Subject: Servo motor for feed axes, 2,000 a year

We supply drive packages to builders of machine tools and transfer lines. For their heavier feed axes we need an AC servo motor with a built-in holding brake and an optical encoder. We expect to take 2,000 a year.

It must give 38 Nm continuously and 113 Nm when accelerating, at up to 2000 rpm, bolted to a machine casting in air of 40 °C. No forced cooling is available. Our drive has a 300 V DC link and gives 50 A continuously and 125 A at peak. It also needs to read the winding temperature. The brake must hold 14 Nm on a parked axis when its supply (24 V, 1 A) drops out. The encoder must know the angle within one turn at switch-on.

The machine side is fixed: a 130 j6 pilot, four 14 mm holes on a 215 mm circle and four M10 threads on a 165 mm circle. The shaft end is plain, 32 k6 x 60 mm, with an M10 centre thread. It takes a clamped coupling or a pulley, which pulls with up to 2,500 N at mid-length. Our power cable has an M42 plug with four power and five control contacts, and must plug in from the shaft side. The feedback cable has a 12-pin M23 plug.

The motor may reach 570 mm behind the mounting face, 215 mm in width and 180 mm above the shaft axis. Two fitters and a hoist put it in place, so please stay under 70 kg and provide a lifting point.

Coolant and chips reach the motor; we need IP65. Encoders do fail, so a fitter must be able to change one with the motor still on the machine.

## Design

**What the axis asks of the motor**

1. *Power and voltage.* 38 Nm at 2000 rpm (209 rad/s) is 8.0 kW. At 42 A that means 8,000 / (3 x 42) = 63 V per phase, or 155 V peak between lines. This is about half of the 300 V link, which leaves room for the winding's own voltage drop.

2. *Shaft load.* The bearing centres lie 22 and 440 mm behind the mounting face. A pull of 2,500 N at mid-shaft loads the front bearing with 2,500 x 470 / 418 = 2,810 N and the rear one with 310 N.

**Torque without gears or a fan**

3. *Direct drive.* A 3:1 reducer would need only a 13 Nm motor, but at 6000 rpm, and it would add play to a feed axis. The length limit allows a direct motor.

4. *Ferrite magnets on a long rotor.* The stack is 300 mm long with a 102 mm bore. 38 Nm then needs a mean shear of 38 / (2π x 0.0505² x 0.3) = 7.9 kPa at the gap, which is modest for still air. Rare-earth magnets would shorten the motor, but neither length nor mass demands it. The price is that ferrite loses about 0.2 % of its flux per kelvin, and the hot peak suffers: it falls short of 113 Nm, which overrules this choice (see the check against the brief).

5. *Six poles, 36 slots.* Each coil has seven turns of eight 1.25 mm wires: 42 A over 9.8 mm² is 4.3 A/mm². The eight magnet rows are stepped by 1.25° each, an eighth of the 10° slot pitch, so cogging largely cancels. Each row sits on its own solid S355 ring; the flux there is steady, so sheets would bring nothing.

6. *Magnet retention.* At 2000 rpm a 56 g magnet pulls with 0.056 x 0.0465 x 209² = 114 N. Adhesive and a 0.3 mm glass bandage hold it. Stainless end plates close the rows without shorting the flux.

**A body that cools and leaves the flange screws free**

7. *Extruded 192 mm square with open corners.* A round 192 mm tube would leave 10 mm outside the 172 mm register, so an M6 thread would have 2 mm on each side, and there would be no flat for the connector. The square has metal for the threads, a flat top and grooved fins. Its corners are cut back to 64.5 mm from the middle, 11.5 mm from the centres of the flange holes.

8. *Holding the stator when hot.* The stack is 0.1 mm oversize. Aluminium outgrows steel by 165 x 11e-6 = 0.0018 mm/K, so a plain shrink fit is gone 55 K above room temperature. We therefore join both at 150 °C with epoxy in the seat. On cooling, the housing closes on the stack by 0.24 mm, and about 0.08 mm remains at 104 °C. A 10 mm pin backs this up and clocks the leads; alone it would carry 113 / 0.0825 = 1,370 N.

**Heat growth, the brake and the encoder**

9. *Fixed bearing and brake in front.* Between the bearings the warm housing outgrows the shaft by 418 x 11e-6 x 85 = 0.39 mm. The brake's gap is only 0.3 mm, so a brake at the rear would drag or fail to grip. In front it sits beside the fixed 6208, and a shim sets the gap.

10. *Sliding rear bearing.* The 6206 has 0.02 mm of play in its seat. The wave spring (125 N/mm) falls from 250 N to about 200 N as the housing grows. Both seats are steel rings cast into the aluminium shields.

11. *C45 shaft.* The weakest section is the 31.4 mm relief at the mounting face. It sees 75 Nm of bending (25 MPa) and 113 Nm of torsion (19 MPa), together 41 MPa. The shaft turns under the pull, so fatigue governs: even tripled for the groove's notch, 123 MPa stays below the 200 MPa or so that C45 endures.

12. *Encoder with its own bearings.* One M4 screw holds it to the shaft, and a 0.25 mm leaf spring stops its body from turning while following the growth. It stands behind the rear shield under a cap, where a fitter can reach it.

**Cables and coolant**

13. *Sloping power box.* The receptacle faces the shaft end. The lid's seat slopes at 39°, so the opening gives access to the back of the contacts. Phase leads run round the rear winding head, where the housing is bored to 172 mm, and up a 28 mm hole. Brake leads pass the stack in a corner channel.

14. *Seals.* A lip seal runs on the 40 mm shaft. O-rings close the shields, the cap and both faces of the box base; flat gaskets close the lid and the power receptacle. All are FKM because of the heat. Clamp-plate and feedback-receptacle threads are blind, so they make no leak path.

**Making 2,000 a year**

- Housing: 6063-T6, extruded, sawn, bored and drilled. Fins, corners and lead channels all run lengthwise.
- Laminations: 577 per motor, over a million a year, stamped from 0.5 mm M400-50A, welded as a stack.
- Shields: A356, gravity die-cast round their steel rings. Ring bores and spigots are turned in one chucking.
- Cap, power box, lid: A380, pressure die-cast with draft. The flat box base is milled.
- Shaft, core rings, end plates, bandage rings, clamp plate, encoder turnings: turned; the shaft is also ground.
- Shim and encoder spring: laser-cut. Gaskets: die-cut.
- Slot liners and phase separators: PET sheet. Wedges: phenolic laminate.
- Bought: bearings, seals, brake, magnets, code disc, scanning head, receptacles, thermistor.

**Assembly**

1. Stack and weld the sheets; insert liners, windings, wedges and separators; lace and impregnate.
2. Lay the brake leads in the housing, drop in the hot stator with epoxy, press in the pin and cure.
3. Fit the front bearing, clamp plate, shim and brake body to the front shield.
4. Tie the core rings and end plates, shrink them on the shaft, then add magnets, bandage and its rings. Fit the brake armature and rear bearing.
5. Press the front end onto the rotor, gauge the brake gap, and fit the snap ring and shaft seal.
6. Guide the rotor in on a mandrel, plugging in the brake before the flange closes. Fit eight front screws, then the rear shield with four.
7. Fit the encoder, set its zero against the winding, and close the cap.
8. Fit earth lead, base, box, receptacle, lid and rating plate.

*Encoder change:* let the motor cool, remove the cap's four screws, lay the cap beside the motor on its slack leads, pull the plug, undo the centre screw and two spring screws. The new encoder must be zeroed and loaded with the motor's data, since the old one held them in its memory.

**Check against the brief**

The model does not yet include the changes called for below: it still has the ferrite magnets, the narrower teeth and the seven-turn coils, and it lacks the perforated guard.

- 38 Nm continuous at 2000 rpm: to be tested. Losses are about 470 W in copper and 120 W in iron, with the housing estimated at 104 °C. PET sheet limits the winding to about 130 °C, below what the wire could stand; this is the tightest point. If the test shows more, liners and separators must be of class F sheet. At 104 °C the housing burns at a touch: where the machine's covers leave it in reach, protection from burns is missed, and it needs a perforated guard, also during the heat test. The guard's holes and its distance from the fins have still to be worked out: the width limit leaves 11 mm on each side, in which fingers must stay off the metal, chips must fall out and the air must still keep the winding below 130 °C.
- Continuous current up to 50 A: met by calculation, 38 / 0.9 = 42 A.
- 113 Nm at 125 A: at low speed expected with cold magnets; missed with hot ones, about 102 Nm as the teeth saturate. Before release the rotor needs rare-earth magnets, and the stator wider teeth and fewer turns, which also lower the winding's own voltage drop. The magnets' grade and thickness, the widths of teeth and back iron, the turns and the heat that follows have still to be worked out together. The hot peak must then be measured. Whether the 300 V link still drives 125 A through the winding at 2000 rpm is to be tested. Demagnetisation at 125 A needs a cold test with ferrite, and a hot one with rare-earth magnets.
- Brake: not shown for a hot motor. Its rating is just 14 Nm without current, and heat weakens its magnets; the supplier must guarantee 14 Nm at running heat, or a stronger brake is needed. 24 V and 0.75 A release it. It holds a parked axis, not the motor's full torque.
- Angle at switch-on: met, by an absolute track.
- Winding temperature: met, by a thermistor wired to the power plug, provided that the drive reads an NTC; the buyer has yet to confirm this.
- Machine and cable interfaces: met in nominal size: 130 mm pilot, four 14 mm holes on 215 mm, four M10 on 165 mm, 32 x 60 mm shaft end with M10, M42 with 4 + 5 contacts, M23 with 12. The fits j6 and k6 aren't in the model yet and must go on the drawings.
- 2,500 N on the shaft: met for strength. With half the rotor's weight the front bearing carries 2,910 N; a 6208 rated near 30 kN then lasts only (30 / 2.91)³ x 10⁶ / (60 x 2000) = 9,100 h at 2000 rpm. The brief names no life, so we must ask for the axis's hours, mean speed and pull; if they demand more, the front shield needs a larger bearing, such as a 6308.
- Length behind the face: met, 513 of 570 mm to the cap screws. Width: met, 194 of 215 mm over the plate's rivets. Height: met, 160 of 180 mm above the axis.
- Mass: met, 60 of 70 kg.
- Lifting point: met, by two M8 eyebolt threads on opposite top corners, 77 and 379 mm behind the mounting face. With the front one alone the motor would need a second sling at the rear, which can slip. The centre of mass lies about 228 mm behind the face, midway between the threads: (77 + 379) / 2 = 228. On two equal ropes the motor therefore hangs level, and the rear rope passes about 30 mm beside the power box. Ropes of 250 mm or more stay within 45° of upright. Each eyebolt then bears 30 kg; a DIN 580 M8 is rated for about 95 kg at that angle.
- IP65: to be tested.
- Encoder change on the machine: met for the handling; whether the drive can zero the new encoder and load its data is still to be asked. Run-out of the encoder's seat puts an estimated 130 N on its small bearings; to be tested.

design.py (build123d, millimetres) builds the pieces and their assembly, and ends with product, the parts list, where each made piece names the folder of its shop programs. Its other words: bodies: what moves as one, the first standing still; joins: how the copies of a body hold; joints: a tree, each at 0 in the pose drawn; flexible: thin and springy; cables: drawn only; order: each copy with the way it comes from, and how far; show: about six seconds of the product at work; stands: false if it is held, hung or bolted down; mounted: what a wall, door or bench holds; in_place: wound, tied or threaded where it sits; yearly: how many are made in a year; spec: the ratings, loads, sizes and flows of such a product; drives: what moves each axis. Part 1 of 3:

FILE: design.py
"""AC servo motor, frame 112, length D: 38 N m, 2000 rpm, holding brake, optical encoder.

Round pieces are built along their own z, which lies along the shaft; their y points up.
Places along the shaft (..._AT) count from the mounting face toward the rear.
"""
from math import cos, radians, sin, tan

from build123d import *


# ---- Frame
FRAME = 192
AXIS_HEIGHT = FRAME / 2
FLANGE_T = 17
HOUSING_L = 420
HOUSING_END = FLANGE_T + HOUSING_L
STOCK, SHIELD_STOCK = 0.5, 1.1  # on the machined faces of pressure and gravity die castings
TAP_DRILL = {2.5: 2.05, 3: 2.5, 4: 3.3, 5: 4.2, 6: 5.0, 8: 6.8, 10: 8.5}
CLEARANCE = {2.5: 2.9, 3: 3.4, 4: 4.5, 5: 5.5, 6: 6.6}
PITCH = {2.5: 0.45, 3: 0.5, 4: 0.7, 5: 0.8, 6: 1.0, 8: 1.25, 10: 1.5}
DRILL_POINT = 118

# ---- Housing. A blind tapped hole is (thread, threaded depth, drilled depth).
COVE, COVE_R = 64.5, 8
GROOVES = [(35.5, 41, 5), (46.5, 52.5, 7), (55.5, 61.5, 7)]  # from, to, depth
FIN_R, GROOVE_R = 0.8, 1.5
EXTRUDED_BORE = 163
CHANNEL_W, CHANNEL_TOP = 9, 85.3  # lead channels on the diagonals
REGISTER_D, REGISTER_L = 172, 8
TIE_SPOTS = [(sx * a, sy * b) for a, b in ((57.5, 78), (78, 57.5)) for sx in (1, -1) for sy in (1, -1)]
REAR_TIE_SPOTS = [(x, y) for x, y in TIE_SPOTS if abs(y) > abs(x)]  # the rear shield's four screws stand above and below
TIE_TAP = (6, 18, 22)
LIFT_SPOTS, LIFT_TAP = [(-83, 77), (83, 379)], (8, 15, 18)  # across and along; the 20 mm collar of a DIN 580 M8 eyebolt seats on the cove's flat, and the centre of mass lies midway
LEAD_HOLE_AT, LEAD_HOLE_D = 405, 28
EARTH_AT, EARTH_Y, EARTH_TAP = 387, 12, (5, 9.7, 11.5)
EARTH_SEAT_D, EARTH_SEAT_DEPTH = 14, 0.3  # spot face, masked and left bare

# ---- Rating plate
PLATE_L, PLATE_H, PLATE_T = 74, 40, 0.5
PLATE_AT, PLATE_UP = 68, 5.5
RIVET_PITCH, RIVET_D, RIVET_L = 68, 2, 5

FLANGE_CORNER, FLANGE_CORNER_R = 76.5, 6
PILOT_D, PILOT_H = 130, 3.5
MOUNT_PCD, MOUNT_D = 215, 14
INNER_PCD, INNER_TAP = 165, (10, 10, 13)
DISH_R, DISH_FLOOR_R, DISH_DEPTH = 61.5, 57, 5
SEAL_BOSS_R, SEAL_AT = 33, 1.5
POCKET_R0, POCKET_R1, POCKET_DEPTH = 66.5, 84, 12
RING_POCKET = [(3, 60), (40, 42), (53, 77), (3, 95)]
SCREW_POCKET_DEPTH = 8
SCREW_POCKET = [(50, 60.5), (66, 76.5), (66, 88.5), (15, 88.5)]
RING_RIB_R = 90.5
POCKET_DRAFT = 3
WEB_T = 5
SPIGOT_D, SPIGOT_L, SPIGOT_BORE = 171.96, 7.5, 159
SPIGOT_GROOVE_D, SPIGOT_GROOVE_AT, O_GROOVE_W, O_GROOVE_DEPTH, O_CORD = 169, 2, 2.8, 1.5, 2
CLAMP_PCD, JIG_HOLE_D, JIG_HOLE_DEPTH = 98, 4, 5  # blind holes in the dish clock the shield in its jigs
CLAMP_TAP = (5, 12.5, 15)  # blind from inside, so that nothing passes the shaft seal
FRONT_HUB_R, FRONT_HUB_END = 48, 33

# ---- Bearings and seal: bore, outside, width
FRONT_BEARING, FRONT_BEARING_AT = (40, 80, 18), 13  # 6208, the fixed bearing
REAR_BEARING, REAR_BEARING_AT = (30, 62, 16), 432  # 6206, the sliding bearing
ENCODER_BEARING = (12, 21, 5)  # 6801
SEAL = (40, 52, 7)
SEAT_WALL, SEAT_STOCK = 3, 0.5  # steel rings, cast into the shields and then bored with the spigots
SLIDING_PLAY = 0.02  # G6 seat of the rear bearing
WAVE_ROOM, WAVE_PRESS = 3, 0.2
WAVES, WAVE_T, WAVE_FREE = 4, 0.8, 5  # the spring follows the rear shield as the housing grows with heat

# ---- Rear shield, from the housing's end
REAR_R, REAR_T = 94.5, 10
LOBE_R, LOBE_BLEND, EAR_R, EAR_T = 9.5, 8, 7, 14
CAP_SEAT, CAP_SEAT_R, CAP_SPIGOT_D, CAP_GROOVE_D, REAR_FACE = EAR_T, 47, 81.96, 78.7, 21
CAP_RING_D = 78.5  # fitted with grease and squeezed by a sixth
REAR_HUB_R, REAR_HOLE_D = 40, 52
CAP_PCD, CAP_TAP = 100, (5, 14.5, 17)
MOUNT_SPRING_R, MOUNT_SPRING_TAP = 37, (3, 6.5, 8.5)

# ---- Encoder cap
CAP_AT = HOUSING_END + CAP_SEAT
CAP_R, CAP_L, CAP_WALL, CAP_DRAFT = 45, 60, 4, 1
CAP_BOSS_D, CAP_BOSS_L, CAP_WEB = 10.5, 57, 6.5
CAP_BORE, CAP_BORE_L = 82, 7.5
PRY_W, PRY_DEPTH, PRY_H = 8, 2, 2  # two notches in the rim for a screwdriver
PAD_W, PAD_H, FEEDBACK_TAP = 28, 46.5, (2.5, 4.8, 6)  # seat of the feedback receptacle, with blind holes
FEEDBACK_AT, FEEDBACK_HOLE, FEEDBACK_PITCH, FEEDBACK_T = 34, 20, 19.8, 2  # M23 flange receptacle

# ---- Stator: 36 slots, six poles
STACK_AT, STACK_L = 89, 300
STACK_MID, STACK_END = STACK_AT + STACK_L / 2, STACK_AT + STACK_L
SHEET_T = 0.5  # electrical steel, with a weldable insulating coat (C5) on both sides
SHEET_PITCH = 0.52  # with coat and burr: a stacking factor of 0.96
SHEETS = round(STACK_L / SHEET_PITCH)
STATOR_D, STATOR_BORE, STATOR_SHRINK = 165, 102, 0.1
HEAD_ROOM_L = HOUSING_END - STACK_END - 2  # the rear register runs on over the winding head, as room for the leads
WELD_ANGLES, WELD_NOTCH_D = (45, 135, 225, 315), 5  # the seams that hold the stack lie sunk in them
# The shrink fit is bonded hot, so that the warm housing can't outgrow it. A pin clocks the leads and backs up the fit. Each sheet has
# one notch; a packet of sheets is stacked half a turn round, and its notches make the pocket for the pin's tongue
STATOR_PIN_AT, STATOR_PIN_D, STATOR_PIN_L, STATOR_PIN_FIT = 378, 10, 16, 0.03  # under the box base
NOTCH_W, NOTCH_DEPTH, TONGUE_W, TONGUE_L, PACKET_L = 6, 3.2, 5.95, 3, 11
SLOTS = 36  # straight slots; the magnet rows are stepped against cogging
SLOT_MOUTH, SLOT_R0, SLOT_R1, SLOT_W0, SLOT_W1, SLOT_CORNER = 2.4, 52.5, 74.7, 6.5, 10.3, 1
RESIN_T, COIL_PLAY = 0.12, 0.05  # between iron and insulation, and between insulation and coil; filled at impregnation
LINER_T, LINER_CUFF, SEPARATOR_T = 0.5, 3, 0.5
WEDGE_W, WEDGE_T = 5, 2.5
COIL_SPAN = 50  # seven turns of eight 1.25 mm wires a coil, six coils in series: 0.9 N m/A and 470 W at 42 A when hot
HEAD_R0, HEAD_R1, HEAD_L, HEAD_BEVEL = 54, 78, 32, 1.5
KNEE_L, KNEE_ARC, TIER_START, SLEEVE_END = 11, 6, 14, HEAD_L + 1.5
INNER_SEPARATOR_R, SEPARATOR_R = 62, 70  # the head's three tiers lie one inside another, with a separator between
SEPARATOR_PLAY = 0.2  # a tier is pressed back so far before the next separator goes in
PHASES = {  # first slot's angle, and the radii of the phase's tier
    "U": (-65, SEPARATOR_R + SEPARATOR_T + SEPARATOR_PLAY, HEAD_R1),
    "V": (-25, INNER_SEPARATOR_R + SEPARATOR_T + SEPARATOR_PLAY, SEPARATOR_R),
    "W": (15, HEAD_R0, INNER_SEPARATOR_R),
}
TIER_MIDDLE = {phase: (r0 + r1) / 2 for phase, (_, r0, r1) in PHASES.items()}
HEAD_END = STACK_END + HEAD_L
STAR_ANGLE, SENSOR_ANGLE, LACING_ANGLE = -115, 112, 40
STAR_D, STAR_L, STAR_R, STAR_LEAD_D = 11, 16, 56.5, 5  # the crimp on all 24 wires, and the eight of one phase, each in its glass sleeve

# ---- Rotor
CORE_D, CORE_BORE = 86, 50
ROD_PCD, RODS, ROD_L = 68, 3, 324
POLES, ROWS, MAGNET_T, MAGNET_ARC, ROW_STEP = 6, 8, 7, 54, 1.25
ROW_L = STACK_L / ROWS  # one core ring carries each row; it turns with its magnets and its flux is steady, so it is solid
MAGNET_PLAY = 0.2  # in each row, so that the last one goes in between the end plates; filled with resin
MAGNET_L = ROW_L - MAGNET_PLAY
ROTOR_R = CORE_D / 2 + MAGNET_T
BANDAGE_T = 0.3
END_WEB, END_L, END_CUP_R, END_LAND_R = 5, 13, 45, 49.5
BAND_RING_T = 1

SHAFT_D, SHAFT_OUT, SHAFT_END = 32, 60, 452
CENTRE_TAP, CENTRE_MOUTH = (10, 22, 28), 15
JOURNAL_FIT, CORE_SHRINK = 0.01, 0.05
BRAKE_SEAT_D, BRAKE_SEAT_END = 45, 68
COLLAR_D, COLLAR_L, NECK_D = 56, 8, 38
RELIEF_W, RELIEF_DEPTH = 2, 0.3
KEY_W, KEY_H, KEY_L, KEY_AT, KEY_DEPTH = 8, 7, 20, 55, 4  # DIN 6885 A
FRONT_CLIP = (37.5, 44, 1.7)  # groove, outside, thickness; a spiral ring, wound in and out through the seal's bore
BRAKE_CLIP, REAR_CLIP = (42.5, 52, 1.75), (28.6, 35.6, 1.5)  # DIN 471
PLUG_D, PLUG_DEPTH, PLUG_TAP = 10, 8, (4, 18, 21)  # seat of the encoder's shaft

# ---- Clamp plate and brake
CLAMP_D, CLAMP_BORE, CLAMP_END = 112, 68, 37.5
CLAMP_GAP = 0.25  # the plate stands off the hub, so that it grips even the narrowest bearing
SHIM_T = 0.5  # picked from 0.2 to 0.8 to set the brake's gap, which a feeler gauge checks before the rotor goes in
BRAKE_AT = CLAMP_END + SHIM_T
BRAKE_D, BRAKE_BORE, BRAKE_FLANGE_T, BRAKE_L, BRAKE_GAP = 88, 58, 4, 22, 0.3
ARMATURE_AT, BRAKE_HUB_OUT = BRAKE_AT + BRAKE_L + BRAKE_GAP, 17
BRAKE_SOCKET_ANGLE, BRAKE_SOCKET_R, BRAKE_SOCKET_H = 225, 58, 7
BRAKE_PLUG = (7, 4.5, 6, 5)  # width, height, length in the socket and outside it
PLUG_GRIP = 0.04  # a plug stands so much higher than its socket's room, and holds by friction

# ---- Encoder
ENCODER_SPRING_T = 0.25  # thin, so that it follows the shaft's run-out with little load on the encoder's bearings
BOND_PLAY = 0.02  # room for the epoxy in the seats of the encoder's bearings and of the disc's hub
ENCODER_SPRING_AT = HOUSING_END + REAR_FACE
ENCODER_AT = ENCODER_SPRING_AT + ENCODER_SPRING_T
ENCODER_D, ENCODER_L, ENCODER_NOSE_D, ENCODER_ROOM_D, ENCODER_ROOM_AT = 60, 27.5, 38, 47, 17.5
ENCODER_BEARINGS_AT = (1, 12)
ENCODER_SCREW_R, ENCODER_TAP = 15.5, (3, 6.5, 8.5)
ENCODER_SHAFT_L, ENCODER_COLLAR_D = 31, 14.5
DISC_D, DISC_BORE, DISC_T, HUB_L, HUB_FLANGE_D, HUB_FLANGE_END = 42, 16, 1, 7, 26, 3.5
BOARD_T, BOARD_HOLE, BOARD_SCREW_R, BOARD_TAP = 1.6, 10, 26.5, (2.5, 5.5, 7.5)
BOARD_AT = ENCODER_AT + ENCODER_L
BOARD_ANGLES = (90, 210, 330)
SCANNER_R, SOCKET_R = 17, 19

# ---- Power box, from the middle of its foot
BOX_AT = 397.5
BASE_L, BASE_W, BASE_T = 77, 67, 9.5
BASE_HOLE, BASE_RING_D = 44, 51
FOOT_L, FOOT_W, FOOT_T, FOOT_BLEND = 73, 63, 3, 1.5
FOOT_PAD_R, FOOT_PAD_H = 4.8, 0.5
BOX_SPOTS = [(x, y) for x in (-31.5, 31.5) for y in (-27.5, 27.5)]
BOX_TAP = (5, 8.7, 10.7)
BOX_FRONT, BOX_BACK, BOX_W = -26.5, 24.5, 48.6
BOX_ROOM = (41.5, 36, 7)  # length, width, corner radius
SPLIT_X, SPLIT_Z, SPLIT_ANGLE = -1, 32, 39
SOCKET_Z, SOCKET_FACE, SOCKET_SQUARE, SOCKET_PITCH, SOCKET_FLANGE_T = 28, -40.5, 50, 39.7, 3
NECK_R, NECK_BORE, NECK_FLANGE_T = 22.5, 32, 5
SOCKET_TAP, LID_TAP = (3, 5.5, 7.5), (3, 8, 10)
SHELL_D, SHELL_L, SHELL_WALL = 42, 18, 1.7
POWER_PIN, SIGNAL_PIN = 7.5, 12
GASKET_T, GASKET_GAP = 1, 0.8
LID_L, LID_W, LID_SCREW_Y = 64, 47.6, 20.2
LID_RIM = [(-32, 0), (32, 0), (32, 1.5), (21, 8.5), (-19, 8.5), (-32, 1.5)]
LID_HUMP, LID_HUMP_W = [(-32, 1.5), (26.5, 1.5), (3.5, 22), (-6, 22)], 35
LID_ROOM, LID_ROOM_W = [(-26.5, 0), (24, 0), (2.5, 18.5), (-5.5, 18.5), (-26, 2)], 29
LID_GASKET, LID_GASKET_WINDOW = (63, 47, 2), (51, 30, 3)
BOX_Z = FRAME + BASE_T


def polar(r, angle):
    return r * cos(radians(angle)), r * sin(radians(angle))


def section(points):
    """Half section of a round piece from (radius, z) corners."""
    with BuildSketch(Plane.XZ) as sketch:
        Polygon(*points, align=None)
    return sketch.sketch


def point_length(d):
    return d / 2 / tan(radians(DRILL_POINT / 2))


def drilled(d, depth):
    """The room of a blind hole, from z = 0 down."""
    with BuildPart() as hole:
        revolve(section([(0, 0), (d / 2, 0), (d / 2, -depth), (0, -depth - point_length(d))]), Axis.Z)
    return hole.part


def tapped(thread, threaded, depth):
    """The room of a blind tapped hole, from z = 0 down."""
    r = TAP_DRILL[thread] / 2
    with BuildPart() as hole:
        revolve(section([(0, 0), (thread / 2, 0), (thread / 2, -threaded), (r, -threaded), (r, -depth),
                         (0, -depth - point_length(2 * r))]), Axis.Z)
    return hole.part


def rounded_outline(corners):
    """A face from (x, y, radius) corners."""
    with BuildSketch() as sketch:
        Polygon(*[c[:2] for c in corners], align=None)
        for radius in sorted({c[2] for c in corners} - {0}):
            spots = [Vector(c[0], c[1]) for c in corners if c[2] == radius]
            fillet([v for v in sketch.vertices() if any((Vector(v) - s).length < 1e-4 for s in spots)], radius)
    return sketch.sketch


def quartered(corners):
    """The corners of one side of a square outline, repeated on all four sides."""
    return [(*turn(x, y), r) for turn in (lambda x, y: (x, y), lambda x, y: (-y, x), lambda x, y: (-x, -y), lambda x, y: (y, -x))
            for x, y, r in corners]


# ---------------------------------------------------------------- housing

def housing_outline():
    half = FRAME / 2
    upper = []
    for start, end, depth in GROOVES:
        upper += [(half, start, FIN_R), (half - depth, start, GROOVE_R), (half - depth, end, GROOVE_R), (half, end, FIN_R)]
    upper += [(half, COVE, FIN_R)]
    return quartered([(x, -y, r) for x, y, r in reversed(upper)] + upper + [(COVE, COVE, COVE_R)])


def housing_section():
    with BuildSketch() as sketch:
        add(rounded_outline(housing_outline()))
        Circle(EXTRUDED_BORE / 2, mode=Mode.SUBTRACT)
        with PolarLocations(CHANNEL_TOP - 4, 4, 45):
            RectangleRounded(8, CHANNEL_W, 2, mode=Mode.SUBTRACT)
    return sketch.sketch


def register_profile(face, way, length=REGISTER_L):
    """The register in one end of the housing, with a lead-in for the O-ring."""
    r = REGISTER_D / 2
    return [(r + 0.6, face), (r, face + way * 1.5), (r, face + way * length)]


REAR_REGISTER_PROFILE = register_profile(HOUSING_L, -1, HEAD_ROOM_L)
STATOR_SEAT_PROFILE = [(STATOR_D / 2 + 0.6, HOUSING_L - HEAD_ROOM_L), (STATOR_D / 2, HOUSING_L - HEAD_ROOM_L - 1.5), (STATOR_D / 2, STACK_AT - FLANGE_T)]


def make_housing():
    with BuildPart() as housing:
        extrude(housing_section(), HOUSING_L)
        revolve(section([(0, 0), *register_profile(0, 1), (0, REGISTER_L)]), Axis.Z, mode=Mode.SUBTRACT)
        revolve(section([(0, HOUSING_L), *REAR_REGISTER_PROFILE, *STATOR_SEAT_PROFILE, (0, STACK_AT - FLANGE_T)]), Axis.Z, mode=Mode.SUBTRACT)
        with Locations(*[Location((x, y, 0), (180, 0, 0)) for x, y in TIE_SPOTS], *[(x, y, HOUSING_L) for x, y in REAR_TIE_SPOTS]):
            add(tapped(*TIE_TAP), mode=Mode.SUBTRACT)
        upward = (-90, 0, 0)
        with Locations(*[Location((x, COVE, at - FLANGE_T), upward) for x, at in LIFT_SPOTS]):
            add(tapped(*LIFT_TAP), mode=Mode.SUBTRACT)
            Cone(4, 5, 1, align=(Align.CENTER, Align.CENTER, Align.MAX), mode=Mode.SUBTRACT)
        with Locations(*[Location((y, FRAME / 2, BOX_AT + x - FLANGE_T), upward) for x, y in BOX_SPOTS]):
            add(tapped(*BOX_TAP), mode=Mode.SUBTRACT)
        with Locations(Location((EARTH_Y, FRAME / 2, EARTH_AT - FLANGE_T), upward)):
            add(tapped(*EARTH_TAP), mode=Mode.SUBTRACT)
            Hole(EARTH_SEAT_D / 2, EARTH_SEAT_DEPTH)
        with Locations(Location((0, FRAME / 2, STATOR_PIN_AT - FLANGE_T), upward)):
            CounterSinkHole(STATOR_PIN_D / 2, STATOR_PIN_D / 2 + 0.3, STATOR_PIN_L, 90)
        with Locations(Location((0, FRAME / 2, LEAD_HOLE_AT - FLANGE_T), upward)):
            CounterSinkHole(LEAD_HOLE_D / 2, LEAD_HOLE_D / 2 + 0.5, 14, 90)
        with Locations(*[Location((-FRAME / 2, PLATE_UP, PLATE_AT + s * RIVET_PITCH / 2 - FLANGE_T), (0, -90, 0)) for s in (1, -1)]):
            Hole(RIVET_D / 2, RIVET_L + 1)
    return housing.part


def make_rating_plate():
    with BuildPart() as plate:
        with BuildSketch():
            RectangleRounded(PLATE_L, PLATE_H, 1.5)
            with GridLocations(RIVET_PITCH, 0, 2, 1):
                Circle(RIVET_D / 2 + 0.1, mode=Mode.SUBTRACT)
        extrude(amount=PLATE_T)
    return plate.part


# ---------------------------------------------------------------- shields and cap

def spigot_profile(face, way):
    """A shield's spigot from its tip to the face that bears on the housing, without its groove."""
    r = SPIGOT_D / 2
    return [(r - 0.7, face + way * SPIGOT_L), (r, face + way * (SPIGOT_L - 0.7)), (r, face)]


def spigot_groove(face, way, d=SPIGOT_GROOVE_D):
    near, far = face + way * SPIGOT_GROOVE_AT, face + way * (SPIGOT_GROOVE_AT + O_GROOVE_W)
    return section([(d / 2, near), (d / 2 + 2 * O_GROOVE_DEPTH, near), (d / 2 + 2 * O_GROOVE_DEPTH, far), (d / 2, far)])


def ring_pocket():
    """One of the eight pockets round the pilot, between a straight and a diagonal spoke."""
    with BuildSketch() as sketch:
        Circle(POCKET_R1)
        Circle(POCKET_R0, mode=Mode.SUBTRACT)
        Polygon(*RING_POCKET, align=None, mode=Mode.INTERSECT)
        fillet(sketch.vertices(), 2.5)
    return sketch.sketch.face()


def screw_pocket():
    """One of the eight pockets for the housing's screws."""
    with BuildSketch() as sketch:
        Polygon(*SCREW_POCKET, align=None)
        Circle(RING_RIB_R, mode=Mode.SUBTRACT)
        fillet(sketch.vertices().sort_by(Axis.X)[0], 2.4)
        fillet([v for v in sketch.vertices() if v.X > 50], 4)
    return sketch.sketch.face()


def drafted_pocket(face, depth, angle, radius):
    """The room of a cast pocket that is sunk along +z, with a rounded floor."""
    with BuildPart() as pocket:
        extrude(face, depth, dir=(0, 0, 1))
        draft(pocket.faces().sort_by(Axis.Z)[1:-1], Plane.XY, angle)
        fillet(pocket.faces().sort_by(Axis.Z)[-1].edges(), radius)
    return pocket.part


def front_shield_casting():
    back, web = FLANGE_T + SHIELD_STOCK, DISH_DEPTH + WEB_T
    seat_r, spigot_r = FRONT_BEARING[1] / 2, SPIGOT_D / 2 + SHIELD_STOCK
    pockets = [drafted_pocket(ring_pocket(), POCKET_DEPTH + SHIELD_STOCK, POCKET_DRAFT, 1.2),
               drafted_pocket(screw_pocket(), SCREW_POCKET_DEPTH + SHIELD_STOCK, POCKET_DRAFT, 0.8)]
    pockets += [pocket.mirror(Plane.YZ) for pocket in pockets]
    with BuildPart() as shield:
        outline = rounded_outline(quartered([(FRAME / 2, -FLANGE_CORNER, FLANGE_CORNER_R), (FRAME / 2, FLANGE_CORNER, FLANGE_CORNER_R)]))
        extrude(Pos(0, 0, back) * outline, FLANGE_T + 2 * SHIELD_STOCK, dir=(0, 0, -1), taper=1.2)
        # pilot, spigot and bearing hub
        revolve(section([(0, -PILOT_H - SHIELD_STOCK), (PILOT_D / 2 + SHIELD_STOCK - 0.2, -PILOT_H - SHIELD_STOCK), (PILOT_D / 2 + SHIELD_STOCK, -SHIELD_STOCK), (0, -SHIELD_STOCK)]), Axis.Z)
        revolve(section([(spigot_r + 0.2, back), (spigot_r, back + SPIGOT_L), (SPIGOT_BORE / 2 + 0.4, back + SPIGOT_L),
                         (SPIGOT_BORE / 2, back + 1), (SPIGOT_BORE / 2 - 1, back)]), Axis.Z)
        revolve(section([(0, web), (61, web), (63, web + 2), (63.4, back), (0, back)]), Axis.Z, mode=Mode.SUBTRACT)
        revolve(section([(0, web), (FRONT_HUB_R + 2.3, web), (FRONT_HUB_R + 0.8, web + 1.5), (FRONT_HUB_R, FRONT_HUB_END + SHIELD_STOCK), (0, FRONT_HUB_END + SHIELD_STOCK)]), Axis.Z)
        with BuildSketch(Plane.XY.offset(web)):
            with PolarLocations(CLAMP_PCD / 2, 4):
                Circle(6)
        extrude(amount=FRONT_HUB_END + SHIELD_STOCK - web, taper=1.5)
        # dish round the seal, and the bore with the room of the steel ring
        revolve(section([(0, -PILOT_H - SHIELD_STOCK), (DISH_R, -PILOT_H - SHIELD_STOCK), (DISH_R - 0.2, -PILOT_H + 1), (DISH_FLOOR_R + 1, DISH_DEPTH - 0.6), (DISH_FLOOR_R - 0.5, DISH_DEPTH),
                         (SEAL_BOSS_R + 2.5, DISH_DEPTH), (SEAL_BOSS_R, SEAL_AT), (SEAL[1] / 2 - SHIELD_STOCK, SEAL_AT), (SEAL[1] / 2 - SHIELD_STOCK - 0.3, SEAL_AT + SEAL[2] - SHIELD_STOCK),
                         (23.5, SEAL_AT + SEAL[2] - SHIELD_STOCK), (23.5, web + 0.5), (34, web + 0.5), (35, FRONT_BEARING_AT + SHIELD_STOCK), (seat_r - SEAT_STOCK, FRONT_BEARING_AT + SHIELD_STOCK),
                         (seat_r - SEAT_STOCK, FRONT_BEARING_AT), (seat_r + SEAT_WALL, FRONT_BEARING_AT), (seat_r + SEAT_WALL, FRONT_HUB_END + SHIELD_STOCK), (0, FRONT_HUB_END + SHIELD_STOCK)]), Axis.Z, mode=Mode.SUBTRACT)
        add(seat_keys(FRONT_BEARING[1], FRONT_BEARING_AT))
        with Locations((0, 0, -SHIELD_STOCK)):
            with PolarLocations(0, 4):
                for pocket in pockets:
                    add(pocket, mode=Mode.SUBTRACT)
            with PolarLocations(MOUNT_PCD / 2, 4, 45):
                Cone(MOUNT_D / 2 - SHIELD_STOCK, MOUNT_D / 2 - SHIELD_STOCK - 0.7, FLANGE_T + 2 * SHIELD_STOCK, align=(Align.CENTER, Align.CENTER, Align.MIN), mode=Mode.SUBTRACT)
            with PolarLocations(INNER_PCD / 2, 4, 45):
                Cone(3.9, 3.3, INNER_TAP[2], align=(Align.CENTER, Align.CENTER, Align.MIN), mode=Mode.SUBTRACT)
    return shield.part


SEAT_GROOVE_AT, SEAT_GROOVE_W, SEAT_GROOVE_DEPTH = 8, 3, 1  # keys a steel ring in its casting


def seat_keys(bore, start):
    """The metal that fills the groove of a cast-in ring."""
    r, z = bore / 2 + SEAT_WALL, start + SEAT_GROOVE_AT
    with BuildPart() as key:
        revolve(section([(r - SEAT_GROOVE_DEPTH, z), (r + 1, z), (r + 1, z + SEAT_GROOVE_W), (r - SEAT_GROOVE_DEPTH, z + SEAT_GROOVE_W)]), Axis.Z)
    return key.part


PILOT_PROFILE = [(PILOT_D / 2 - 0.5, -PILOT_H), (PILOT_D / 2, -PILOT_H + 0.5), (PILOT_D / 2, 0)]
SEAL_BORE_PROFILE = [(SEAL[1] / 2 + 0.5, SEAL_AT), (SEAL[1] / 2, SEAL_AT + 0.8), (SEAL[1] / 2, SEAL_AT + SEAL[2]), (24, SEAL_AT + SEAL[2]), (24, DISH_DEPTH + WEB_T + 1)]


def make_front_shield():
    far, seat_r = FRAME, FRONT_BEARING[1] / 2
    with BuildPart() as shield:
        add(front_shield_casting())
        revolve(section([(0, -5), (0, -PILOT_H), *PILOT_PROFILE, (far, 0), (far, -5)]), Axis.Z, mode=Mode.SUBTRACT)
        revolve(section([(0, SEAL_AT), *SEAL_BORE_PROFILE, (0, SEAL_BORE_PROFILE[-1][1])]), Axis.Z, mode=Mode.SUBTRACT)
        revolve(section([(0, 40), (0, FRONT_BEARING_AT), (seat_r, FRONT_BEARING_AT), (seat_r, FRONT_HUB_END), (70, FRONT_HUB_END), (70, FLANGE_T + SPIGOT_L),
                         *spigot_profile(FLANGE_T, 1), (far, FLANGE_T), (far, 40)]), Axis.Z, mode=Mode.SUBTRACT)
        revolve(spigot_groove(FLANGE_T, 1), Axis.Z, mode=Mode.SUBTRACT)
        with Locations((0, 0, FLANGE_T)):
            with PolarLocations(MOUNT_PCD / 2, 4, 45):
                Hole(MOUNT_D / 2, FLANGE_T)
            with Locations(*TIE_SPOTS):
                Hole(CLEARANCE[6] / 2, FLANGE_T - SCREW_POCKET_DEPTH + 1)
        with Locations(Rot(180, 0, 0)):
            with PolarLocations(INNER_PCD / 2, 4, 45):
                add(tapped(*INNER_TAP), mode=Mode.SUBTRACT)
        with Locations((0, 0, FRONT_HUB_END)):
            with PolarLocations(CLAMP_PCD / 2, 4):
                add(tapped(*CLAMP_TAP), mode=Mode.SUBTRACT)
        with Locations(Location((0, 0, DISH_DEPTH), (180, 0, 0))):
            with PolarLocations(CLAMP_PCD / 2, 4):
                add(drilled(JIG_HOLE_D, JIG_HOLE_DEPTH), mode=Mode.SUBTRACT)
    return shield.part


REAR_SEAT_AT = REAR_BEARING_AT - HOUSING_END
REAR_SEAT_L = REAR_BEARING[2] + WAVE_ROOM
CAP_SPIGOT_PROFILE = [(CAP_SPIGOT_D / 2 - 0.6, REAR_FACE), (CAP_SPIGOT_D / 2, REAR_FACE - 1), (CAP_SPIGOT_D / 2, CAP_SEAT)]
EARS = [(x, y, EAR_T) for x, y in REAR_TIE_SPOTS]


def rear_rim():
    """The shield's round rim, which flows out into a lobe at each screw."""
    with BuildPart() as rim:
        with BuildSketch(Plane.XY.offset(-SHIELD_STOCK)) as outline:
            Circle(REAR_R)
            with Locations(*REAR_TIE_SPOTS):
                Circle(LOBE_R)
            fillet([v for v in outline.vertices() if abs(v.Y) > REAR_R / 2 and abs(Vector(v).length - REAR_R) < 0.01], LOBE_BLEND)
        extrude(amount=REAR_T + SHIELD_STOCK, taper=2)
        fillet(rim.faces().sort_by(Axis.Z)[-1].edges(), 1)
        Cylinder(SPIGOT_D / 2, 3 * REAR_T, mode=Mode.SUBTRACT)
    return rim.part


def rear_shield_casting():
    seat_r, spigot_r, web = REAR_BEARING[1] / 2, SPIGOT_D / 2 + SHIELD_STOCK, REAR_T - WEB_T
    seat_end, tip = REAR_SEAT_AT + REAR_SEAT_L, -SPIGOT_L - SHIELD_STOCK
    with BuildPart() as shield:
        revolve(section([(spigot_r + 1, -SHIELD_STOCK), (spigot_r + 1, REAR_T), (CAP_SEAT_R + 1.5, REAR_T), (CAP_SEAT_R + 0.2, REAR_T + 1.3),
                         (CAP_SEAT_R, CAP_SEAT + SHIELD_STOCK), (CAP_SPIGOT_D / 2 + SHIELD_STOCK + 0.2, CAP_SEAT + SHIELD_STOCK), (CAP_SPIGOT_D / 2 + SHIELD_STOCK, REAR_FACE + SHIELD_STOCK),
                         (REAR_HOLE_D / 2 - SHIELD_STOCK, REAR_FACE + SHIELD_STOCK), (REAR_HOLE_D / 2 - SHIELD_STOCK - 0.3, seat_end), (seat_r + SEAT_WALL, seat_end),
                         (seat_r + SEAT_WALL, REAR_SEAT_AT), (REAR_HUB_R, REAR_SEAT_AT), (REAR_HUB_R + 0.5, web - 1.5), (REAR_HUB_R + 2, web),
                         (SPIGOT_BORE / 2 - 2, web), (SPIGOT_BORE / 2 - 0.2, web - 2), (SPIGOT_BORE / 2 + 0.4, tip), (spigot_r, tip), (spigot_r + 0.2, -SHIELD_STOCK)]), Axis.Z)
        add(seat_keys(REAR_BEARING[1], REAR_SEAT_AT))
        add(rear_rim())
        with Locations(*[(x, y, REAR_T) for x, y in REAR_TIE_SPOTS]):
            Cone(EAR_R + 0.5, EAR_R, EAR_T + SHIELD_STOCK - REAR_T, align=(Align.CENTER, Align.CENTER, Align.MIN))
        # bosses for the cap's screws on both sides of the web, and ribs inside
        with BuildSketch(Plane.XY.offset(REAR_T - 1)):
            with PolarLocations(CAP_PCD / 2, 4, 45):
                Circle(5.8)
        extrude(amount=CAP_SEAT + SHIELD_STOCK - REAR_T + 1, taper=3)
        with BuildSketch(Plane.XY.offset(web + 1)):
            with PolarLocations(CAP_PCD / 2, 4, 45):
                Circle(5.2)
        extrude(amount=-13, taper=3)
        with BuildSketch(Plane.XY.offset(web + 1)):
            with PolarLocations(60, 8):
                Rectangle(44, 4.5)
        extrude(amount=-web - 1, taper=4)
    return shield.part


def make_rear_shield():
    with BuildPart() as shield:
        add(rear_shield_casting())
        revolve(section([(70, -10), (70, -SPIGOT_L), *spigot_profile(0, -1), (FRAME, 0), (FRAME, -10)]), Axis.Z, mode=Mode.SUBTRACT)
        revolve(spigot_groove(0, -1), Axis.Z, mode=Mode.SUBTRACT)
        revolve(section([(0, 25), (0, CAP_SEAT), (REAR_HOLE_D / 2, CAP_SEAT), (REAR_HOLE_D / 2, REAR_FACE), *CAP_SPIGOT_PROFILE, (FRAME, CAP_SEAT), (FRAME, 25)]), Axis.Z, mode=Mode.SUBTRACT)
        revolve(spigot_groove(CAP_SEAT, 1, CAP_GROOVE_D), Axis.Z, mode=Mode.SUBTRACT)
        with Locations(*EARS):
            Hole(CLEARANCE[6] / 2, EAR_T)
        with Locations((0, 0, CAP_SEAT)):
            with PolarLocations(CAP_PCD / 2, 4, 45):
                add(tapped(*CAP_TAP), mode=Mode.SUBTRACT)
        with Locations((0, 0, REAR_FACE)):
            with PolarLocations(MOUNT_SPRING_R, 2):
                add(tapped(*MOUNT_SPRING_TAP), mode=Mode.SUBTRACT)
    return shield.part


def seat_bore(bore, length, mouth, play):
    """A bearing's seat, from the end at which the bearing goes in; mouth: 1 if that is the ring's upper end."""
    r = (bore + play) / 2
    return [(r + out, length - z if mouth else z) for out, z in ((0.5, 0), (0, 0.5), (0, length - 0.4), (-0.4, length))]


def seat_ring(bore, length, mouth, play, rough=False):
    """A steel bearing seat; rough: as it stands in the die, with stock in its bore."""
    out, groove, cored = bore / 2 + SEAT_WALL, SEAT_GROOVE_AT, bore / 2 - SEAT_STOCK
    inside = [(cored, length), (cored, 0)] if rough else seat_bore(bore, length, mouth, play)[::1 if mouth else -1]
    with BuildPart() as ring:
        revolve(section([(out, 0), (out, groove), (out - SEAT_GROOVE_DEPTH, groove), (out - SEAT_GROOVE_DEPTH, groove + SEAT_GROOVE_W),
                         (out, groove + SEAT_GROOVE_W), (out, length), *inside]), Axis.Z)
    return ring.part


FRONT_SEAT = (FRONT_BEARING[1], FRONT_HUB_END - FRONT_BEARING_AT, 1, 0)
REAR_SEAT = (REAR_BEARING[1], REAR_SEAT_L, 0, SLIDING_PLAY)


def make_front_seat_ring():
    return seat_ring(*FRONT_SEAT)


def make_rear_seat_ring():
    return seat_ring(*REAR_SEAT)


CAP_BORE_PROFILE = [(CAP_BORE / 2 + 0.6, 0), (CAP_BORE / 2, 1.5), (CAP_BORE / 2, CAP_BORE_L)]
FEEDBACK_SPOTS = [(x * FEEDBACK_PITCH / 2, FEEDBACK_AT + z * FEEDBACK_PITCH / 2) for x in (1, -1) for z in (1, -1)]


def cap_corings():
    """Tapered leads for the screw holes, and the notches for prying the cap off."""
    with BuildPart() as pins:
        with Locations((0, 0, -STOCK)):
            with PolarLocations(CAP_PCD / 2, 4, 45):
                Cone(2.6, 2, 17, align=(Align.CENTER, Align.CENTER, Align.MIN))
        with BuildSketch(Plane.XY.offset(-STOCK)):
            with PolarLocations(CAP_R, 2):
                RectangleRounded(2 * PRY_DEPTH, PRY_W, 1)
        extrude(amount=PRY_H + STOCK, taper=6)
    return pins.part


def cap_casting():
    mouth = Plane.XY.offset(-STOCK)
    with BuildPart() as cap:
        with BuildSketch(mouth):
            Circle(CAP_R)
        extrude(amount=CAP_L + STOCK, taper=CAP_DRAFT)
        fillet(cap.edges().sort_by(Axis.Z)[-1], 2.5)
        with BuildSketch(mouth):
            with PolarLocations(CAP_PCD / 2, 4, 45):
                Circle(CAP_BOSS_D / 2)
                Rectangle(8, CAP_WEB, align=(Align.MAX, Align.CENTER))
        extrude(amount=CAP_BOSS_L + STOCK, taper=0.7)
        with BuildSketch(mouth):
            with Locations((0, PAD_H + 1 - 8)):
                RectangleRounded(PAD_W + 1.5, 16, 2)
        extrude(amount=CAP_BOSS_L + STOCK, taper=0.7)
        with Locations((0, 0, -STOCK)):
            add(drafted_pocket(Face(Wire.make_circle(CAP_BORE / 2 - 0.4)), CAP_L - CAP_WALL + STOCK, 1.3, 2), mode=Mode.SUBTRACT)
        add(cap_corings(), mode=Mode.SUBTRACT)
    return cap.part


def make_encoder_cap():
    with BuildPart() as cap:
        add(cap_casting())
        revolve(section([(0, -1), (FRAME, -1), (FRAME, 0), *CAP_BORE_PROFILE, (0, CAP_BORE_L)]), Axis.Z, mode=Mode.SUBTRACT)
        with Locations((0, PAD_H, 0)):
            Box(PAD_W + 4, 3, CAP_L, align=(Align.CENTER, Align.MIN, Align.MIN), mode=Mode.SUBTRACT)
        with Locations((0, 0, CAP_BOSS_L)):
            with PolarLocations(CAP_PCD / 2, 4, 45):
                Hole(CLEARANCE[5] / 2, CAP_BOSS_L)
        with Locations(Location((0, PAD_H, FEEDBACK_AT), (-90, 0, 0))):
            Hole(FEEDBACK_HOLE / 2, 12)
        with Locations(*[Location((x, PAD_H, z), (-90, 0, 0)) for x, z in FEEDBACK_SPOTS]):
            add(tapped(*FEEDBACK_TAP), mode=Mode.SUBTRACT)
    return cap.part


# ---------------------------------------------------------------- stator

def slot_half_width(r):
    return (SLOT_W0 + (SLOT_W1 - SLOT_W0) * (r - SLOT_R0) / (SLOT_R1 - SLOT_R0)) / 2


def slot_outline():
    side = [(STATOR_BORE / 2 - 1.5, SLOT_MOUTH / 2, 0), (SLOT_R0, SLOT_MOUTH / 2, 0), (SLOT_R0, SLOT_W0 / 2, 0), (SLOT_R1, SLOT_W1 / 2, SLOT_CORNER)]
    return [(x, -y, r) for x, y, r in side] + side[::-1]


SLOT_ANGLES = [(k + 0.5) * 360 / SLOTS for k in range(SLOTS)]
PHASE_SLOTS = {phase: [k + 1 for k, a in enumerate(SLOT_ANGLES) if (a - first) % (360 / POLES) in (0, COIL_SPAN)] for phase, (first, *_) in PHASES.items()}


def notch_outline():
    """The notch for the pin, at the bottom of the sheet."""
    floor, out = NOTCH_DEPTH - STATOR_D / 2, -STATOR_D / 2 - 1.5
    return [(-NOTCH_W / 2, out, 0), (NOTCH_W / 2, out, 0), (NOTCH_W / 2, floor, 0.25), (-NOTCH_W / 2, floor, 0.25)]


def make_stator_lamination():
    with BuildPart() as lamination:
        with BuildSketch():
            Circle((STATOR_D + STATOR_SHRINK) / 2)
            Circle(STATOR_BORE / 2, mode=Mode.SUBTRACT)
            with Locations(*[polar(STATOR_D / 2, a) for a in WELD_ANGLES]):
                Circle(WELD_NOTCH_D / 2, mode=Mode.SUBTRACT)
            add(rounded_outline(notch_outline()), mode=Mode.SUBTRACT)
            with PolarLocations(0, SLOTS, SLOT_ANGLES[0]):
                add(rounded_outline(slot_outline()), mode=Mode.SUBTRACT)
        extrude(amount=SHEET_T)
    return lamination.part


def sheet_turn(k):
    """The packet under the pin has its notches upward."""
    return 180 * (abs(STACK_AT + (k + 0.5) * SHEET_PITCH - STATOR_PIN_AT) < PACKET_L / 2)


STATOR_PIN_R = (STATOR_PIN_D + STATOR_PIN_FIT) / 2
STATOR_PIN_PROFILE = [(STATOR_PIN_R - 0.3, 0), (STATOR_PIN_R, 0.5), (STATOR_PIN_R, STATOR_PIN_L)]


def make_stator_pin():
    with BuildPart() as pin:
        revolve(section([(0, 0), *STATOR_PIN_PROFILE, (0, STATOR_PIN_L)]), Axis.Z)
        with GridLocations(0, TONGUE_W + STATOR_PIN_R, 1, 2):
            Box(STATOR_PIN_D + 1, STATOR_PIN_R, TONGUE_L, align=(Align.CENTER, Align.CENTER, Align.MIN), mode=Mode.SUBTRACT)
    return pin.part


LINER_R0, LINER_R1, LINER_L = SLOT_R0 + RESIN_T, SLOT_R1 - RESIN_T, STACK_L + 2 * LINER_CUFF


def slot_filling(inset, start):
    """The slot's section from a radius outward, inset from its flanks and its floor."""
    end, corner = SLOT_R1 - inset, SLOT_CORNER - inset
    near, far = slot_half_width(start) - inset, slot_half_width(end) - inset
    return rounded_outline([(start, -near, 0), (end, -far, corner), (end, far, corner), (start, near, 0)])


def make_slot_liner():
    with BuildPart() as liner:
        with BuildSketch():
            add(slot_filling(RESIN_T, LINER_R0))
            add(slot_filling(RESIN_T + LINER_T, LINER_R0 - 1), mode=Mode.SUBTRACT)
        extrude(amount=LINER_L)
    return liner.part


def make_slot_wedge():
    with BuildPart() as wedge:
        with BuildSketch():
            Rectangle(WEDGE_T, WEDGE_W)
        extrude(amount=LINER_L)
    return wedge.part


INNER_SEPARATOR, SEPARATOR, HEAD_SLEEVE = (INNER_SEPARATOR_R, KNEE_L), (SEPARATOR_R, KNEE_L), (HEAD_R1, LINER_CUFF)


def head_band(r, start):
    """A strip of laminate, rolled to a band of inner radius r, from start to past the winding head's end."""
    with BuildPart() as band:
        with BuildSketch(Plane.XY.offset(start)):
            Circle(r + SEPARATOR_T)
            Circle(r, mode=Mode.SUBTRACT)
        extrude(amount=SLEEVE_END - start)
    return band.part


def make_inner_phase_separator():
    return head_band(*INNER_SEPARATOR)


def make_phase_separator():
    return head_band(*SEPARATOR)


def make_head_sleeve():
    return head_band(*HEAD_SLEEVE)


def make_winding(phase):
    """Six coils of one phase and the links between them, about the middle of the stack."""
    first, r0, r1 = PHASES[phase]
    half, past = STACK_L / 2, KNEE_ARC / 2 + 1
    knee = [(HEAD_R0, LINER_CUFF), (LINER_R1 - 1, LINER_CUFF), (r1 - 0.2, KNEE_L), (r1 - 0.2, TIER_START + 3), (r0 + 0.2, TIER_START + 3), (r0 + 0.2, KNEE_L)]
    with BuildPart() as coil:
        with BuildSketch():
            with PolarLocations(0, 2, 0, 2 * COIL_SPAN):
                add(slot_filling(RESIN_T + LINER_T + COIL_PLAY, LINER_R0 + WEDGE_T + COIL_PLAY))
        extrude(amount=half + LINER_CUFF, both=True)
        for end in (1, -1):
            for leg in (0, COIL_SPAN):
                with BuildSketch(Plane.XZ.rotated((0, 0, leg - KNEE_ARC / 2))):
                    Polygon(*[(r, end * (half + z)) for r, z in knee[::end]], align=None)
                revolve(axis=Axis.Z, revolution_arc=KNEE_ARC)
            with BuildSketch(Plane.XZ.rotated((0, 0, -past))) as tier:
                with Locations((TIER_MIDDLE[phase], end * (half + (TIER_START + HEAD_L) / 2))):
                    Rectangle(r1 - r0, HEAD_L - TIER_START)
                chamfer(tier.vertices(), HEAD_BEVEL)
            revolve(axis=Axis.Z, revolution_arc=COIL_SPAN + 2 * past)
    with BuildPart() as winding:
        with PolarLocations(0, POLES, first):
            add(coil.part)
        for k in range(POLES - 1):
            with BuildSketch(Plane.XZ.rotated((0, 0, first + COIL_SPAN + k * 360 / POLES))):
                with Locations((TIER_MIDDLE[phase], half + (TIER_START + HEAD_L) / 2)):
                    Rectangle(3.6, 3.6)
            revolve(axis=Axis.Z, revolution_arc=360 / POLES - COIL_SPAN)
    return winding.part


def make_lacing():
    outside = HEAD_R1 + SEPARATOR_T
    with BuildPart() as lacing:
        with BuildSketch(Plane.XZ):
            with Locations(((HEAD_R0 + outside) / 2, (LINER_CUFF + SLEEVE_END) / 2)):
                RectangleRounded(outside - HEAD_R0 + 1, SLEEVE_END - LINER_CUFF + 1, 0.5)
                Rectangle(outside - HEAD_R0, SLEEVE_END - LINER_CUFF, mode=Mode.SUBTRACT)
        extrude(amount=1.25, both=True)
    return lacing.part


def capsule(d, length):
    """A sleeved part that lies along y on z = 0."""
    with BuildPart() as part:
        with Locations((0, 0, d / 2)):
            Box(d, length, d)
        fillet(part.edges().filter_by(Axis.Y), d / 3)
    return part.part


# ---------------------------------------------------------------- rotor

CORE_END = STACK_END + END_WEB
BRAKE_CLIP_AT = ARMATURE_AT - BRAKE_HUB_OUT - BRAKE_CLIP[2]
FRONT_SHOULDER = FRONT_BEARING_AT + FRONT_BEARING[2]
SHAFT_STEPS = [  # diameter, from, to, chamfer at the end that a piece passes
    (SHAFT_D, -SHAFT_OUT, 0, 1),
    (FRONT_BEARING[0] + JOURNAL_FIT, 0, FRONT_SHOULDER, 1),
    (BRAKE_SEAT_D + 2 * JOURNAL_FIT, FRONT_SHOULDER, BRAKE_SEAT_END, 0.5),
    (CORE_BORE + CORE_SHRINK, BRAKE_SEAT_END, CORE_END, 0.5),
    (COLLAR_D, CORE_END, CORE_END + COLLAR_L, 0.5),
    (NECK_D, CORE_END + COLLAR_L, REAR_BEARING_AT, 0.5),
    (REAR_BEARING[0] + JOURNAL_FIT, REAR_BEARING_AT, SHAFT_END, 1),
]
FRONT_GROOVES = [(d - 2 * RELIEF_DEPTH, end - RELIEF_W, end) for d, _, end, _ in SHAFT_STEPS[:4]] + [
    (FRONT_CLIP[0], FRONT_BEARING_AT - FRONT_CLIP[2], FRONT_BEARING_AT + 0.1), (BRAKE_CLIP[0], BRAKE_CLIP_AT, BRAKE_CLIP_AT + BRAKE_CLIP[2] + 0.1)]
REAR_CLIP_AT = REAR_BEARING_AT + REAR_BEARING[2]
REAR_GROOVES = [(REAR_BEARING[0] - 2 * RELIEF_DEPTH, REAR_BEARING_AT, REAR_BEARING_AT + RELIEF_W), (REAR_CLIP[0], REAR_CLIP_AT, REAR_CLIP_AT + REAR_CLIP[2] + 0.1)]

def shaft_profiles():
    """The shaft's outline from each end up to the collar."""
    front = [p for d, start, end, c in SHAFT_STEPS[:5] for p in ((d / 2 - c, start), (d / 2, start + c), (d / 2, end))]
    rear = [p for d, start, end, c in SHAFT_STEPS[:3:-1] for p in ((d / 2 - c, end), (d / 2, end - c), (d / 2, start))]
    return front[:-1], rear[:-1]


def make_shaft():
    front, rear = shaft_profiles()
    with BuildPart() as shaft:
        revolve(section([(0, -SHAFT_OUT), *front, *reversed(rear), (0, SHAFT_END)]), Axis.Z)
        for d, start, end in FRONT_GROOVES + REAR_GROOVES:
            revolve(section([(d / 2, start), (d / 2 + 2, start), (d / 2 + 2, end), (d / 2, end)]), Axis.Z, mode=Mode.SUBTRACT)
        with Locations(Location((0, 0, -SHAFT_OUT), (180, 0, 0))):
            add(tapped(*CENTRE_TAP), mode=Mode.SUBTRACT)
            CounterSinkHole(TAP_DRILL[10] / 2, CENTRE_MOUTH / 2, 10, 60)
        with Locations((0, 0, SHAFT_END)):
            add(tapped(*PLUG_TAP), mode=Mode.SUBTRACT)
            CounterSinkHole(PLUG_D / 2, PLUG_D / 2 + 0.6, PLUG_DEPTH, 60)
        with BuildSketch(Plane.XZ.offset(KEY_DEPTH - BRAKE_SEAT_D / 2)):
            with Locations((0, KEY_AT)):
                SlotOverall(KEY_L, KEY_W, rotation=90)
        extrude(amount=-KEY_H, mode=Mode.SUBTRACT)
    return shaft.part


CORE_CHAMFER = 0.5


def make_rotor_core_ring():
    with BuildPart() as ring:
        with BuildSketch():
            Circle(CORE_D / 2)
            Circle(CORE_BORE / 2, mode=Mode.SUBTRACT)
        extrude(amount=ROW_L)
        chamfer(ring.edges().filter_by(GeomType.CIRCLE).group_by(SortBy.RADIUS)[0], CORE_CHAMFER)
        with Locations((0, 0, ROW_L)):
            with PolarLocations(ROD_PCD / 2, RODS, 90):
                Hole(CLEARANCE[5] / 2, ROW_L)
    return ring.part


BANDAGE_BED = [(ROTOR_R, 1.5), (END_LAND_R - BANDAGE_T, 3), (END_LAND_R - BANDAGE_T, END_L - 3)]
END_PLATE_OUTSIDE = [(END_LAND_R - 0.3, END_L), (END_LAND_R, END_L - 0.5), (END_LAND_R, END_L - 2.4), *BANDAGE_BED[::-1], (ROTOR_R, 0)]
END_PLATE_INSIDE = [(END_CUP_R, END_L), (END_CUP_R, END_WEB), (CORE_BORE / 2 + 0.3, END_WEB), (CORE_BORE / 2, END_WEB - 0.3), (CORE_BORE / 2, 0)]


def make_rotor_end_plate():
    with BuildPart() as plate:
        revolve(section(END_PLATE_OUTSIDE + END_PLATE_INSIDE[::-1]), Axis.Z)
        with Locations((0, 0, END_WEB)):
            with PolarLocations(ROD_PCD / 2, RODS, 90):
                Hole(CLEARANCE[5] / 2, END_WEB)
    return plate.part


BAND_RING_L, BAND_RING_SHRINK = 10.5, 0.08
BAND_RING_OUTSIDE = [(END_LAND_R + BAND_RING_T, 0), (END_LAND_R + BAND_RING_T, BAND_RING_L)]
BAND_RING_INSIDE = [(END_LAND_R + 0.3, 0), (END_LAND_R - BAND_RING_SHRINK / 2, 0.6), (END_LAND_R - BAND_RING_SHRINK / 2, BAND_RING_L - BAND_RING_T),
                    (END_CUP_R, BAND_RING_L - BAND_RING_T), (END_CUP_R, BAND_RING_L)]


def make_bandage_ring():
    with BuildPart() as ring:
        revolve(section(BAND_RING_OUTSIDE + BAND_RING_INSIDE[::-1]), Axis.Z)
    return ring.part


def make_bandage():
    half = STACK_L / 2
    bed = [(r, -half - z) for r, z in BANDAGE_BED[::-1]] + [(r, half + z) for r, z in BANDAGE_BED]
    with BuildPart() as bandage:
        revolve(section(bed + [(r + BANDAGE_T, z) for r, z in bed[::-1]]), Axis.Z)
    return bandage.part


def make_magnet():
    with BuildPart() as magnet:
        revolve(section([(CORE_D / 2, 0), (ROTOR_R, 0), (ROTOR_R, MAGNET_L), (CORE_D / 2, MAGNET_L)]), Axis.Z, MAGNET_ARC)
    return magnet.part


# ---------------------------------------------------------------- clamp plate and brake

CLAMP_SPIGOT_L = FRONT_HUB_END - FRONT_SHOULDER + CLAMP_GAP
CLAMP_L = CLAMP_END - FRONT_SHOULDER
CLAMP_OUTSIDE = [(FRONT_BEARING[1] / 2 - 0.35, 0), (FRONT_BEARING[1] / 2 - 0.05, 0.3), (FRONT_BEARING[1] / 2 - 0.05, CLAMP_SPIGOT_L),
                 (CLAMP_D / 2 - 0.3, CLAMP_SPIGOT_L), (CLAMP_D / 2, CLAMP_SPIGOT_L + 0.3), (CLAMP_D / 2, CLAMP_L)]
CLAMP_INSIDE = [(CLAMP_BORE / 2 + 0.3, 0), (CLAMP_BORE / 2, 0.3), (CLAMP_BORE / 2, CLAMP_L)]


def make_clamp_plate():
    with BuildPart() as plate:
        revolve(section(CLAMP_OUTSIDE + CLAMP_INSIDE[::-1]), Axis.Z)
        with Locations((0, 0, CLAMP_L)):
            with PolarLocations(CLAMP_PCD / 2, 4):
                Hole(CLEARANCE[5] / 2, CLAMP_L)
    return plate.part


def make_brake_shim():
    with BuildPart() as shim:
        with BuildSketch():
            Circle(CLAMP_D / 2)
            Circle(CLAMP_BORE / 2 + 0.2, mode=Mode.SUBTRACT)
            with PolarLocations(CLAMP_PCD / 2, 4):
                Circle(CLEARANCE[5] / 2, mode=Mode.SUBTRACT)
        extrude(amount=SHIM_T)
    return shim.part


BRAKE_SOCKET = Rot(0, 0, BRAKE_SOCKET_ANGLE) * Pos(BRAKE_SOCKET_R, 0, BRAKE_FLANGE_T + BRAKE_SOCKET_H / 2)


def keyed_plug(grip):
    """It goes in along -x; a rib keys it, since the coil has a polarity."""
    width, height, inside, outside = BRAKE_PLUG
    with BuildPart() as plug:
        Box(inside, width, height + grip, align=(Align.MAX, Align.CENTER, Align.CENTER))
        Box(inside, width / 2 + 0.8, 1.5, align=(Align.MAX, Align.MIN, Align.CENTER))
        Box(outside, width + 2, height + 1, align=(Align.MIN, Align.CENTER, Align.CENTER))
    return plug.part


def make_brake_plug():
    return keyed_plug(PLUG_GRIP)


def make_brake_body():
    """Yoke with its potted coil and magnets, between an outer and an inner pole, and the coil's socket."""
    r, bore, spigot = BRAKE_D / 2, BRAKE_BORE / 2, CLAMP_BORE / 2 - 0.1
    with BuildPart() as body:
        revolve(section([(bore, -3), (spigot - 0.5, -3), (spigot, -2.5), (spigot, 0), (CLAMP_D / 2, 0), (CLAMP_D / 2, BRAKE_FLANGE_T), (r, BRAKE_FLANGE_T), (r, BRAKE_L),
                         (r - 4, BRAKE_L), (r - 4, BRAKE_L - 1.5), (bore + 4, BRAKE_L - 1.5), (bore + 4, BRAKE_L), (bore, BRAKE_L)]), Axis.Z)
        with Locations((0, 0, BRAKE_FLANGE_T)):
            with PolarLocations(CLAMP_PCD / 2, 4):
                Hole(CLEARANCE[5] / 2, BRAKE_FLANGE_T)
        with Locations(BRAKE_SOCKET):
            Box(BRAKE_SOCKET_R - r + 1, BRAKE_PLUG[0] + 4, BRAKE_SOCKET_H, align=(Align.MAX, Align.CENTER, Align.CENTER))
            add(keyed_plug(0), mode=Mode.SUBTRACT)
    return body.part


def make_brake_armature():
    """Armature ring, flat spring and hub, from the armature's face."""
    r, bore, end = BRAKE_D / 2, BRAKE_SEAT_D / 2, BRAKE_SEAT_END - ARMATURE_AT
    hub = BRAKE_BORE / 2 - 1
    with BuildPart() as armature:
        revolve(section([(bore, -BRAKE_HUB_OUT), (hub, -BRAKE_HUB_OUT), (hub, 4), (hub + 1, 4), (hub + 1, 0), (r, 0), (r, 4), (r - 6, 4), (r - 6, 4.5), (r - 2, 4.5), (r - 2, end), (bore, end)]), Axis.Z)
        with Locations((0, bore, 0)):
            Box(KEY_W, 2 * (KEY_H - KEY_DEPTH + 0.3), 40, mode=Mode.SUBTRACT)
    return armature.part


def make_key():
    with BuildPart() as key:
        with BuildSketch(Plane.XZ):
            SlotOverall(KEY_L, KEY_W, rotation=90)
        extrude(amount=-KEY_H)
    return key.part


# ---------------------------------------------------------------- encoder

ENCODER_OUTSIDE = [(ENCODER_NOSE_D / 2, 0), (ENCODER_NOSE_D / 2, 2), (ENCODER_D / 2 - 0.5, 2), (ENCODER_D / 2, 2.5), (ENCODER_D / 2, ENCODER_L)]
ENCODER_SEAT_R, ENCODER_LAND_R = (ENCODER_BEARING[1] + BOND_PLAY) / 2, 9.3
ENCODER_FRONT_BORE = [(ENCODER_SEAT_R + 0.4, 0), (ENCODER_SEAT_R, 0.4), (ENCODER_SEAT_R, ENCODER_BEARINGS_AT[0] + ENCODER_BEARING[2]),
                      (ENCODER_LAND_R, ENCODER_BEARINGS_AT[0] + ENCODER_BEARING[2])]
ENCODER_REAR_BORE = [(ENCODER_ROOM_D / 2, ENCODER_L), (ENCODER_ROOM_D / 2, ENCODER_ROOM_AT), (ENCODER_SEAT_R + 0.4, ENCODER_ROOM_AT),
                     (ENCODER_SEAT_R, ENCODER_ROOM_AT - 0.4), (ENCODER_SEAT_R, ENCODER_BEARINGS_AT[1]), (ENCODER_LAND_R, ENCODER_BEARINGS_AT[1])]


def make_encoder_body():
    with BuildPart() as body:
        revolve(section(ENCODER_OUTSIDE + ENCODER_REAR_BORE + ENCODER_FRONT_BORE[::-1]), Axis.Z)
        with Locations(Rot(180, 0, 0)):
            with PolarLocations(ENCODER_SCREW_R, 2, 90):
                add(tapped(*ENCODER_TAP), mode=Mode.SUBTRACT)
        with Locations(*[(*polar(BOARD_SCREW_R, a), ENCODER_L) for a in BOARD_ANGLES]):
            add(tapped(*BOARD_TAP), mode=Mode.SUBTRACT)
    return body.part
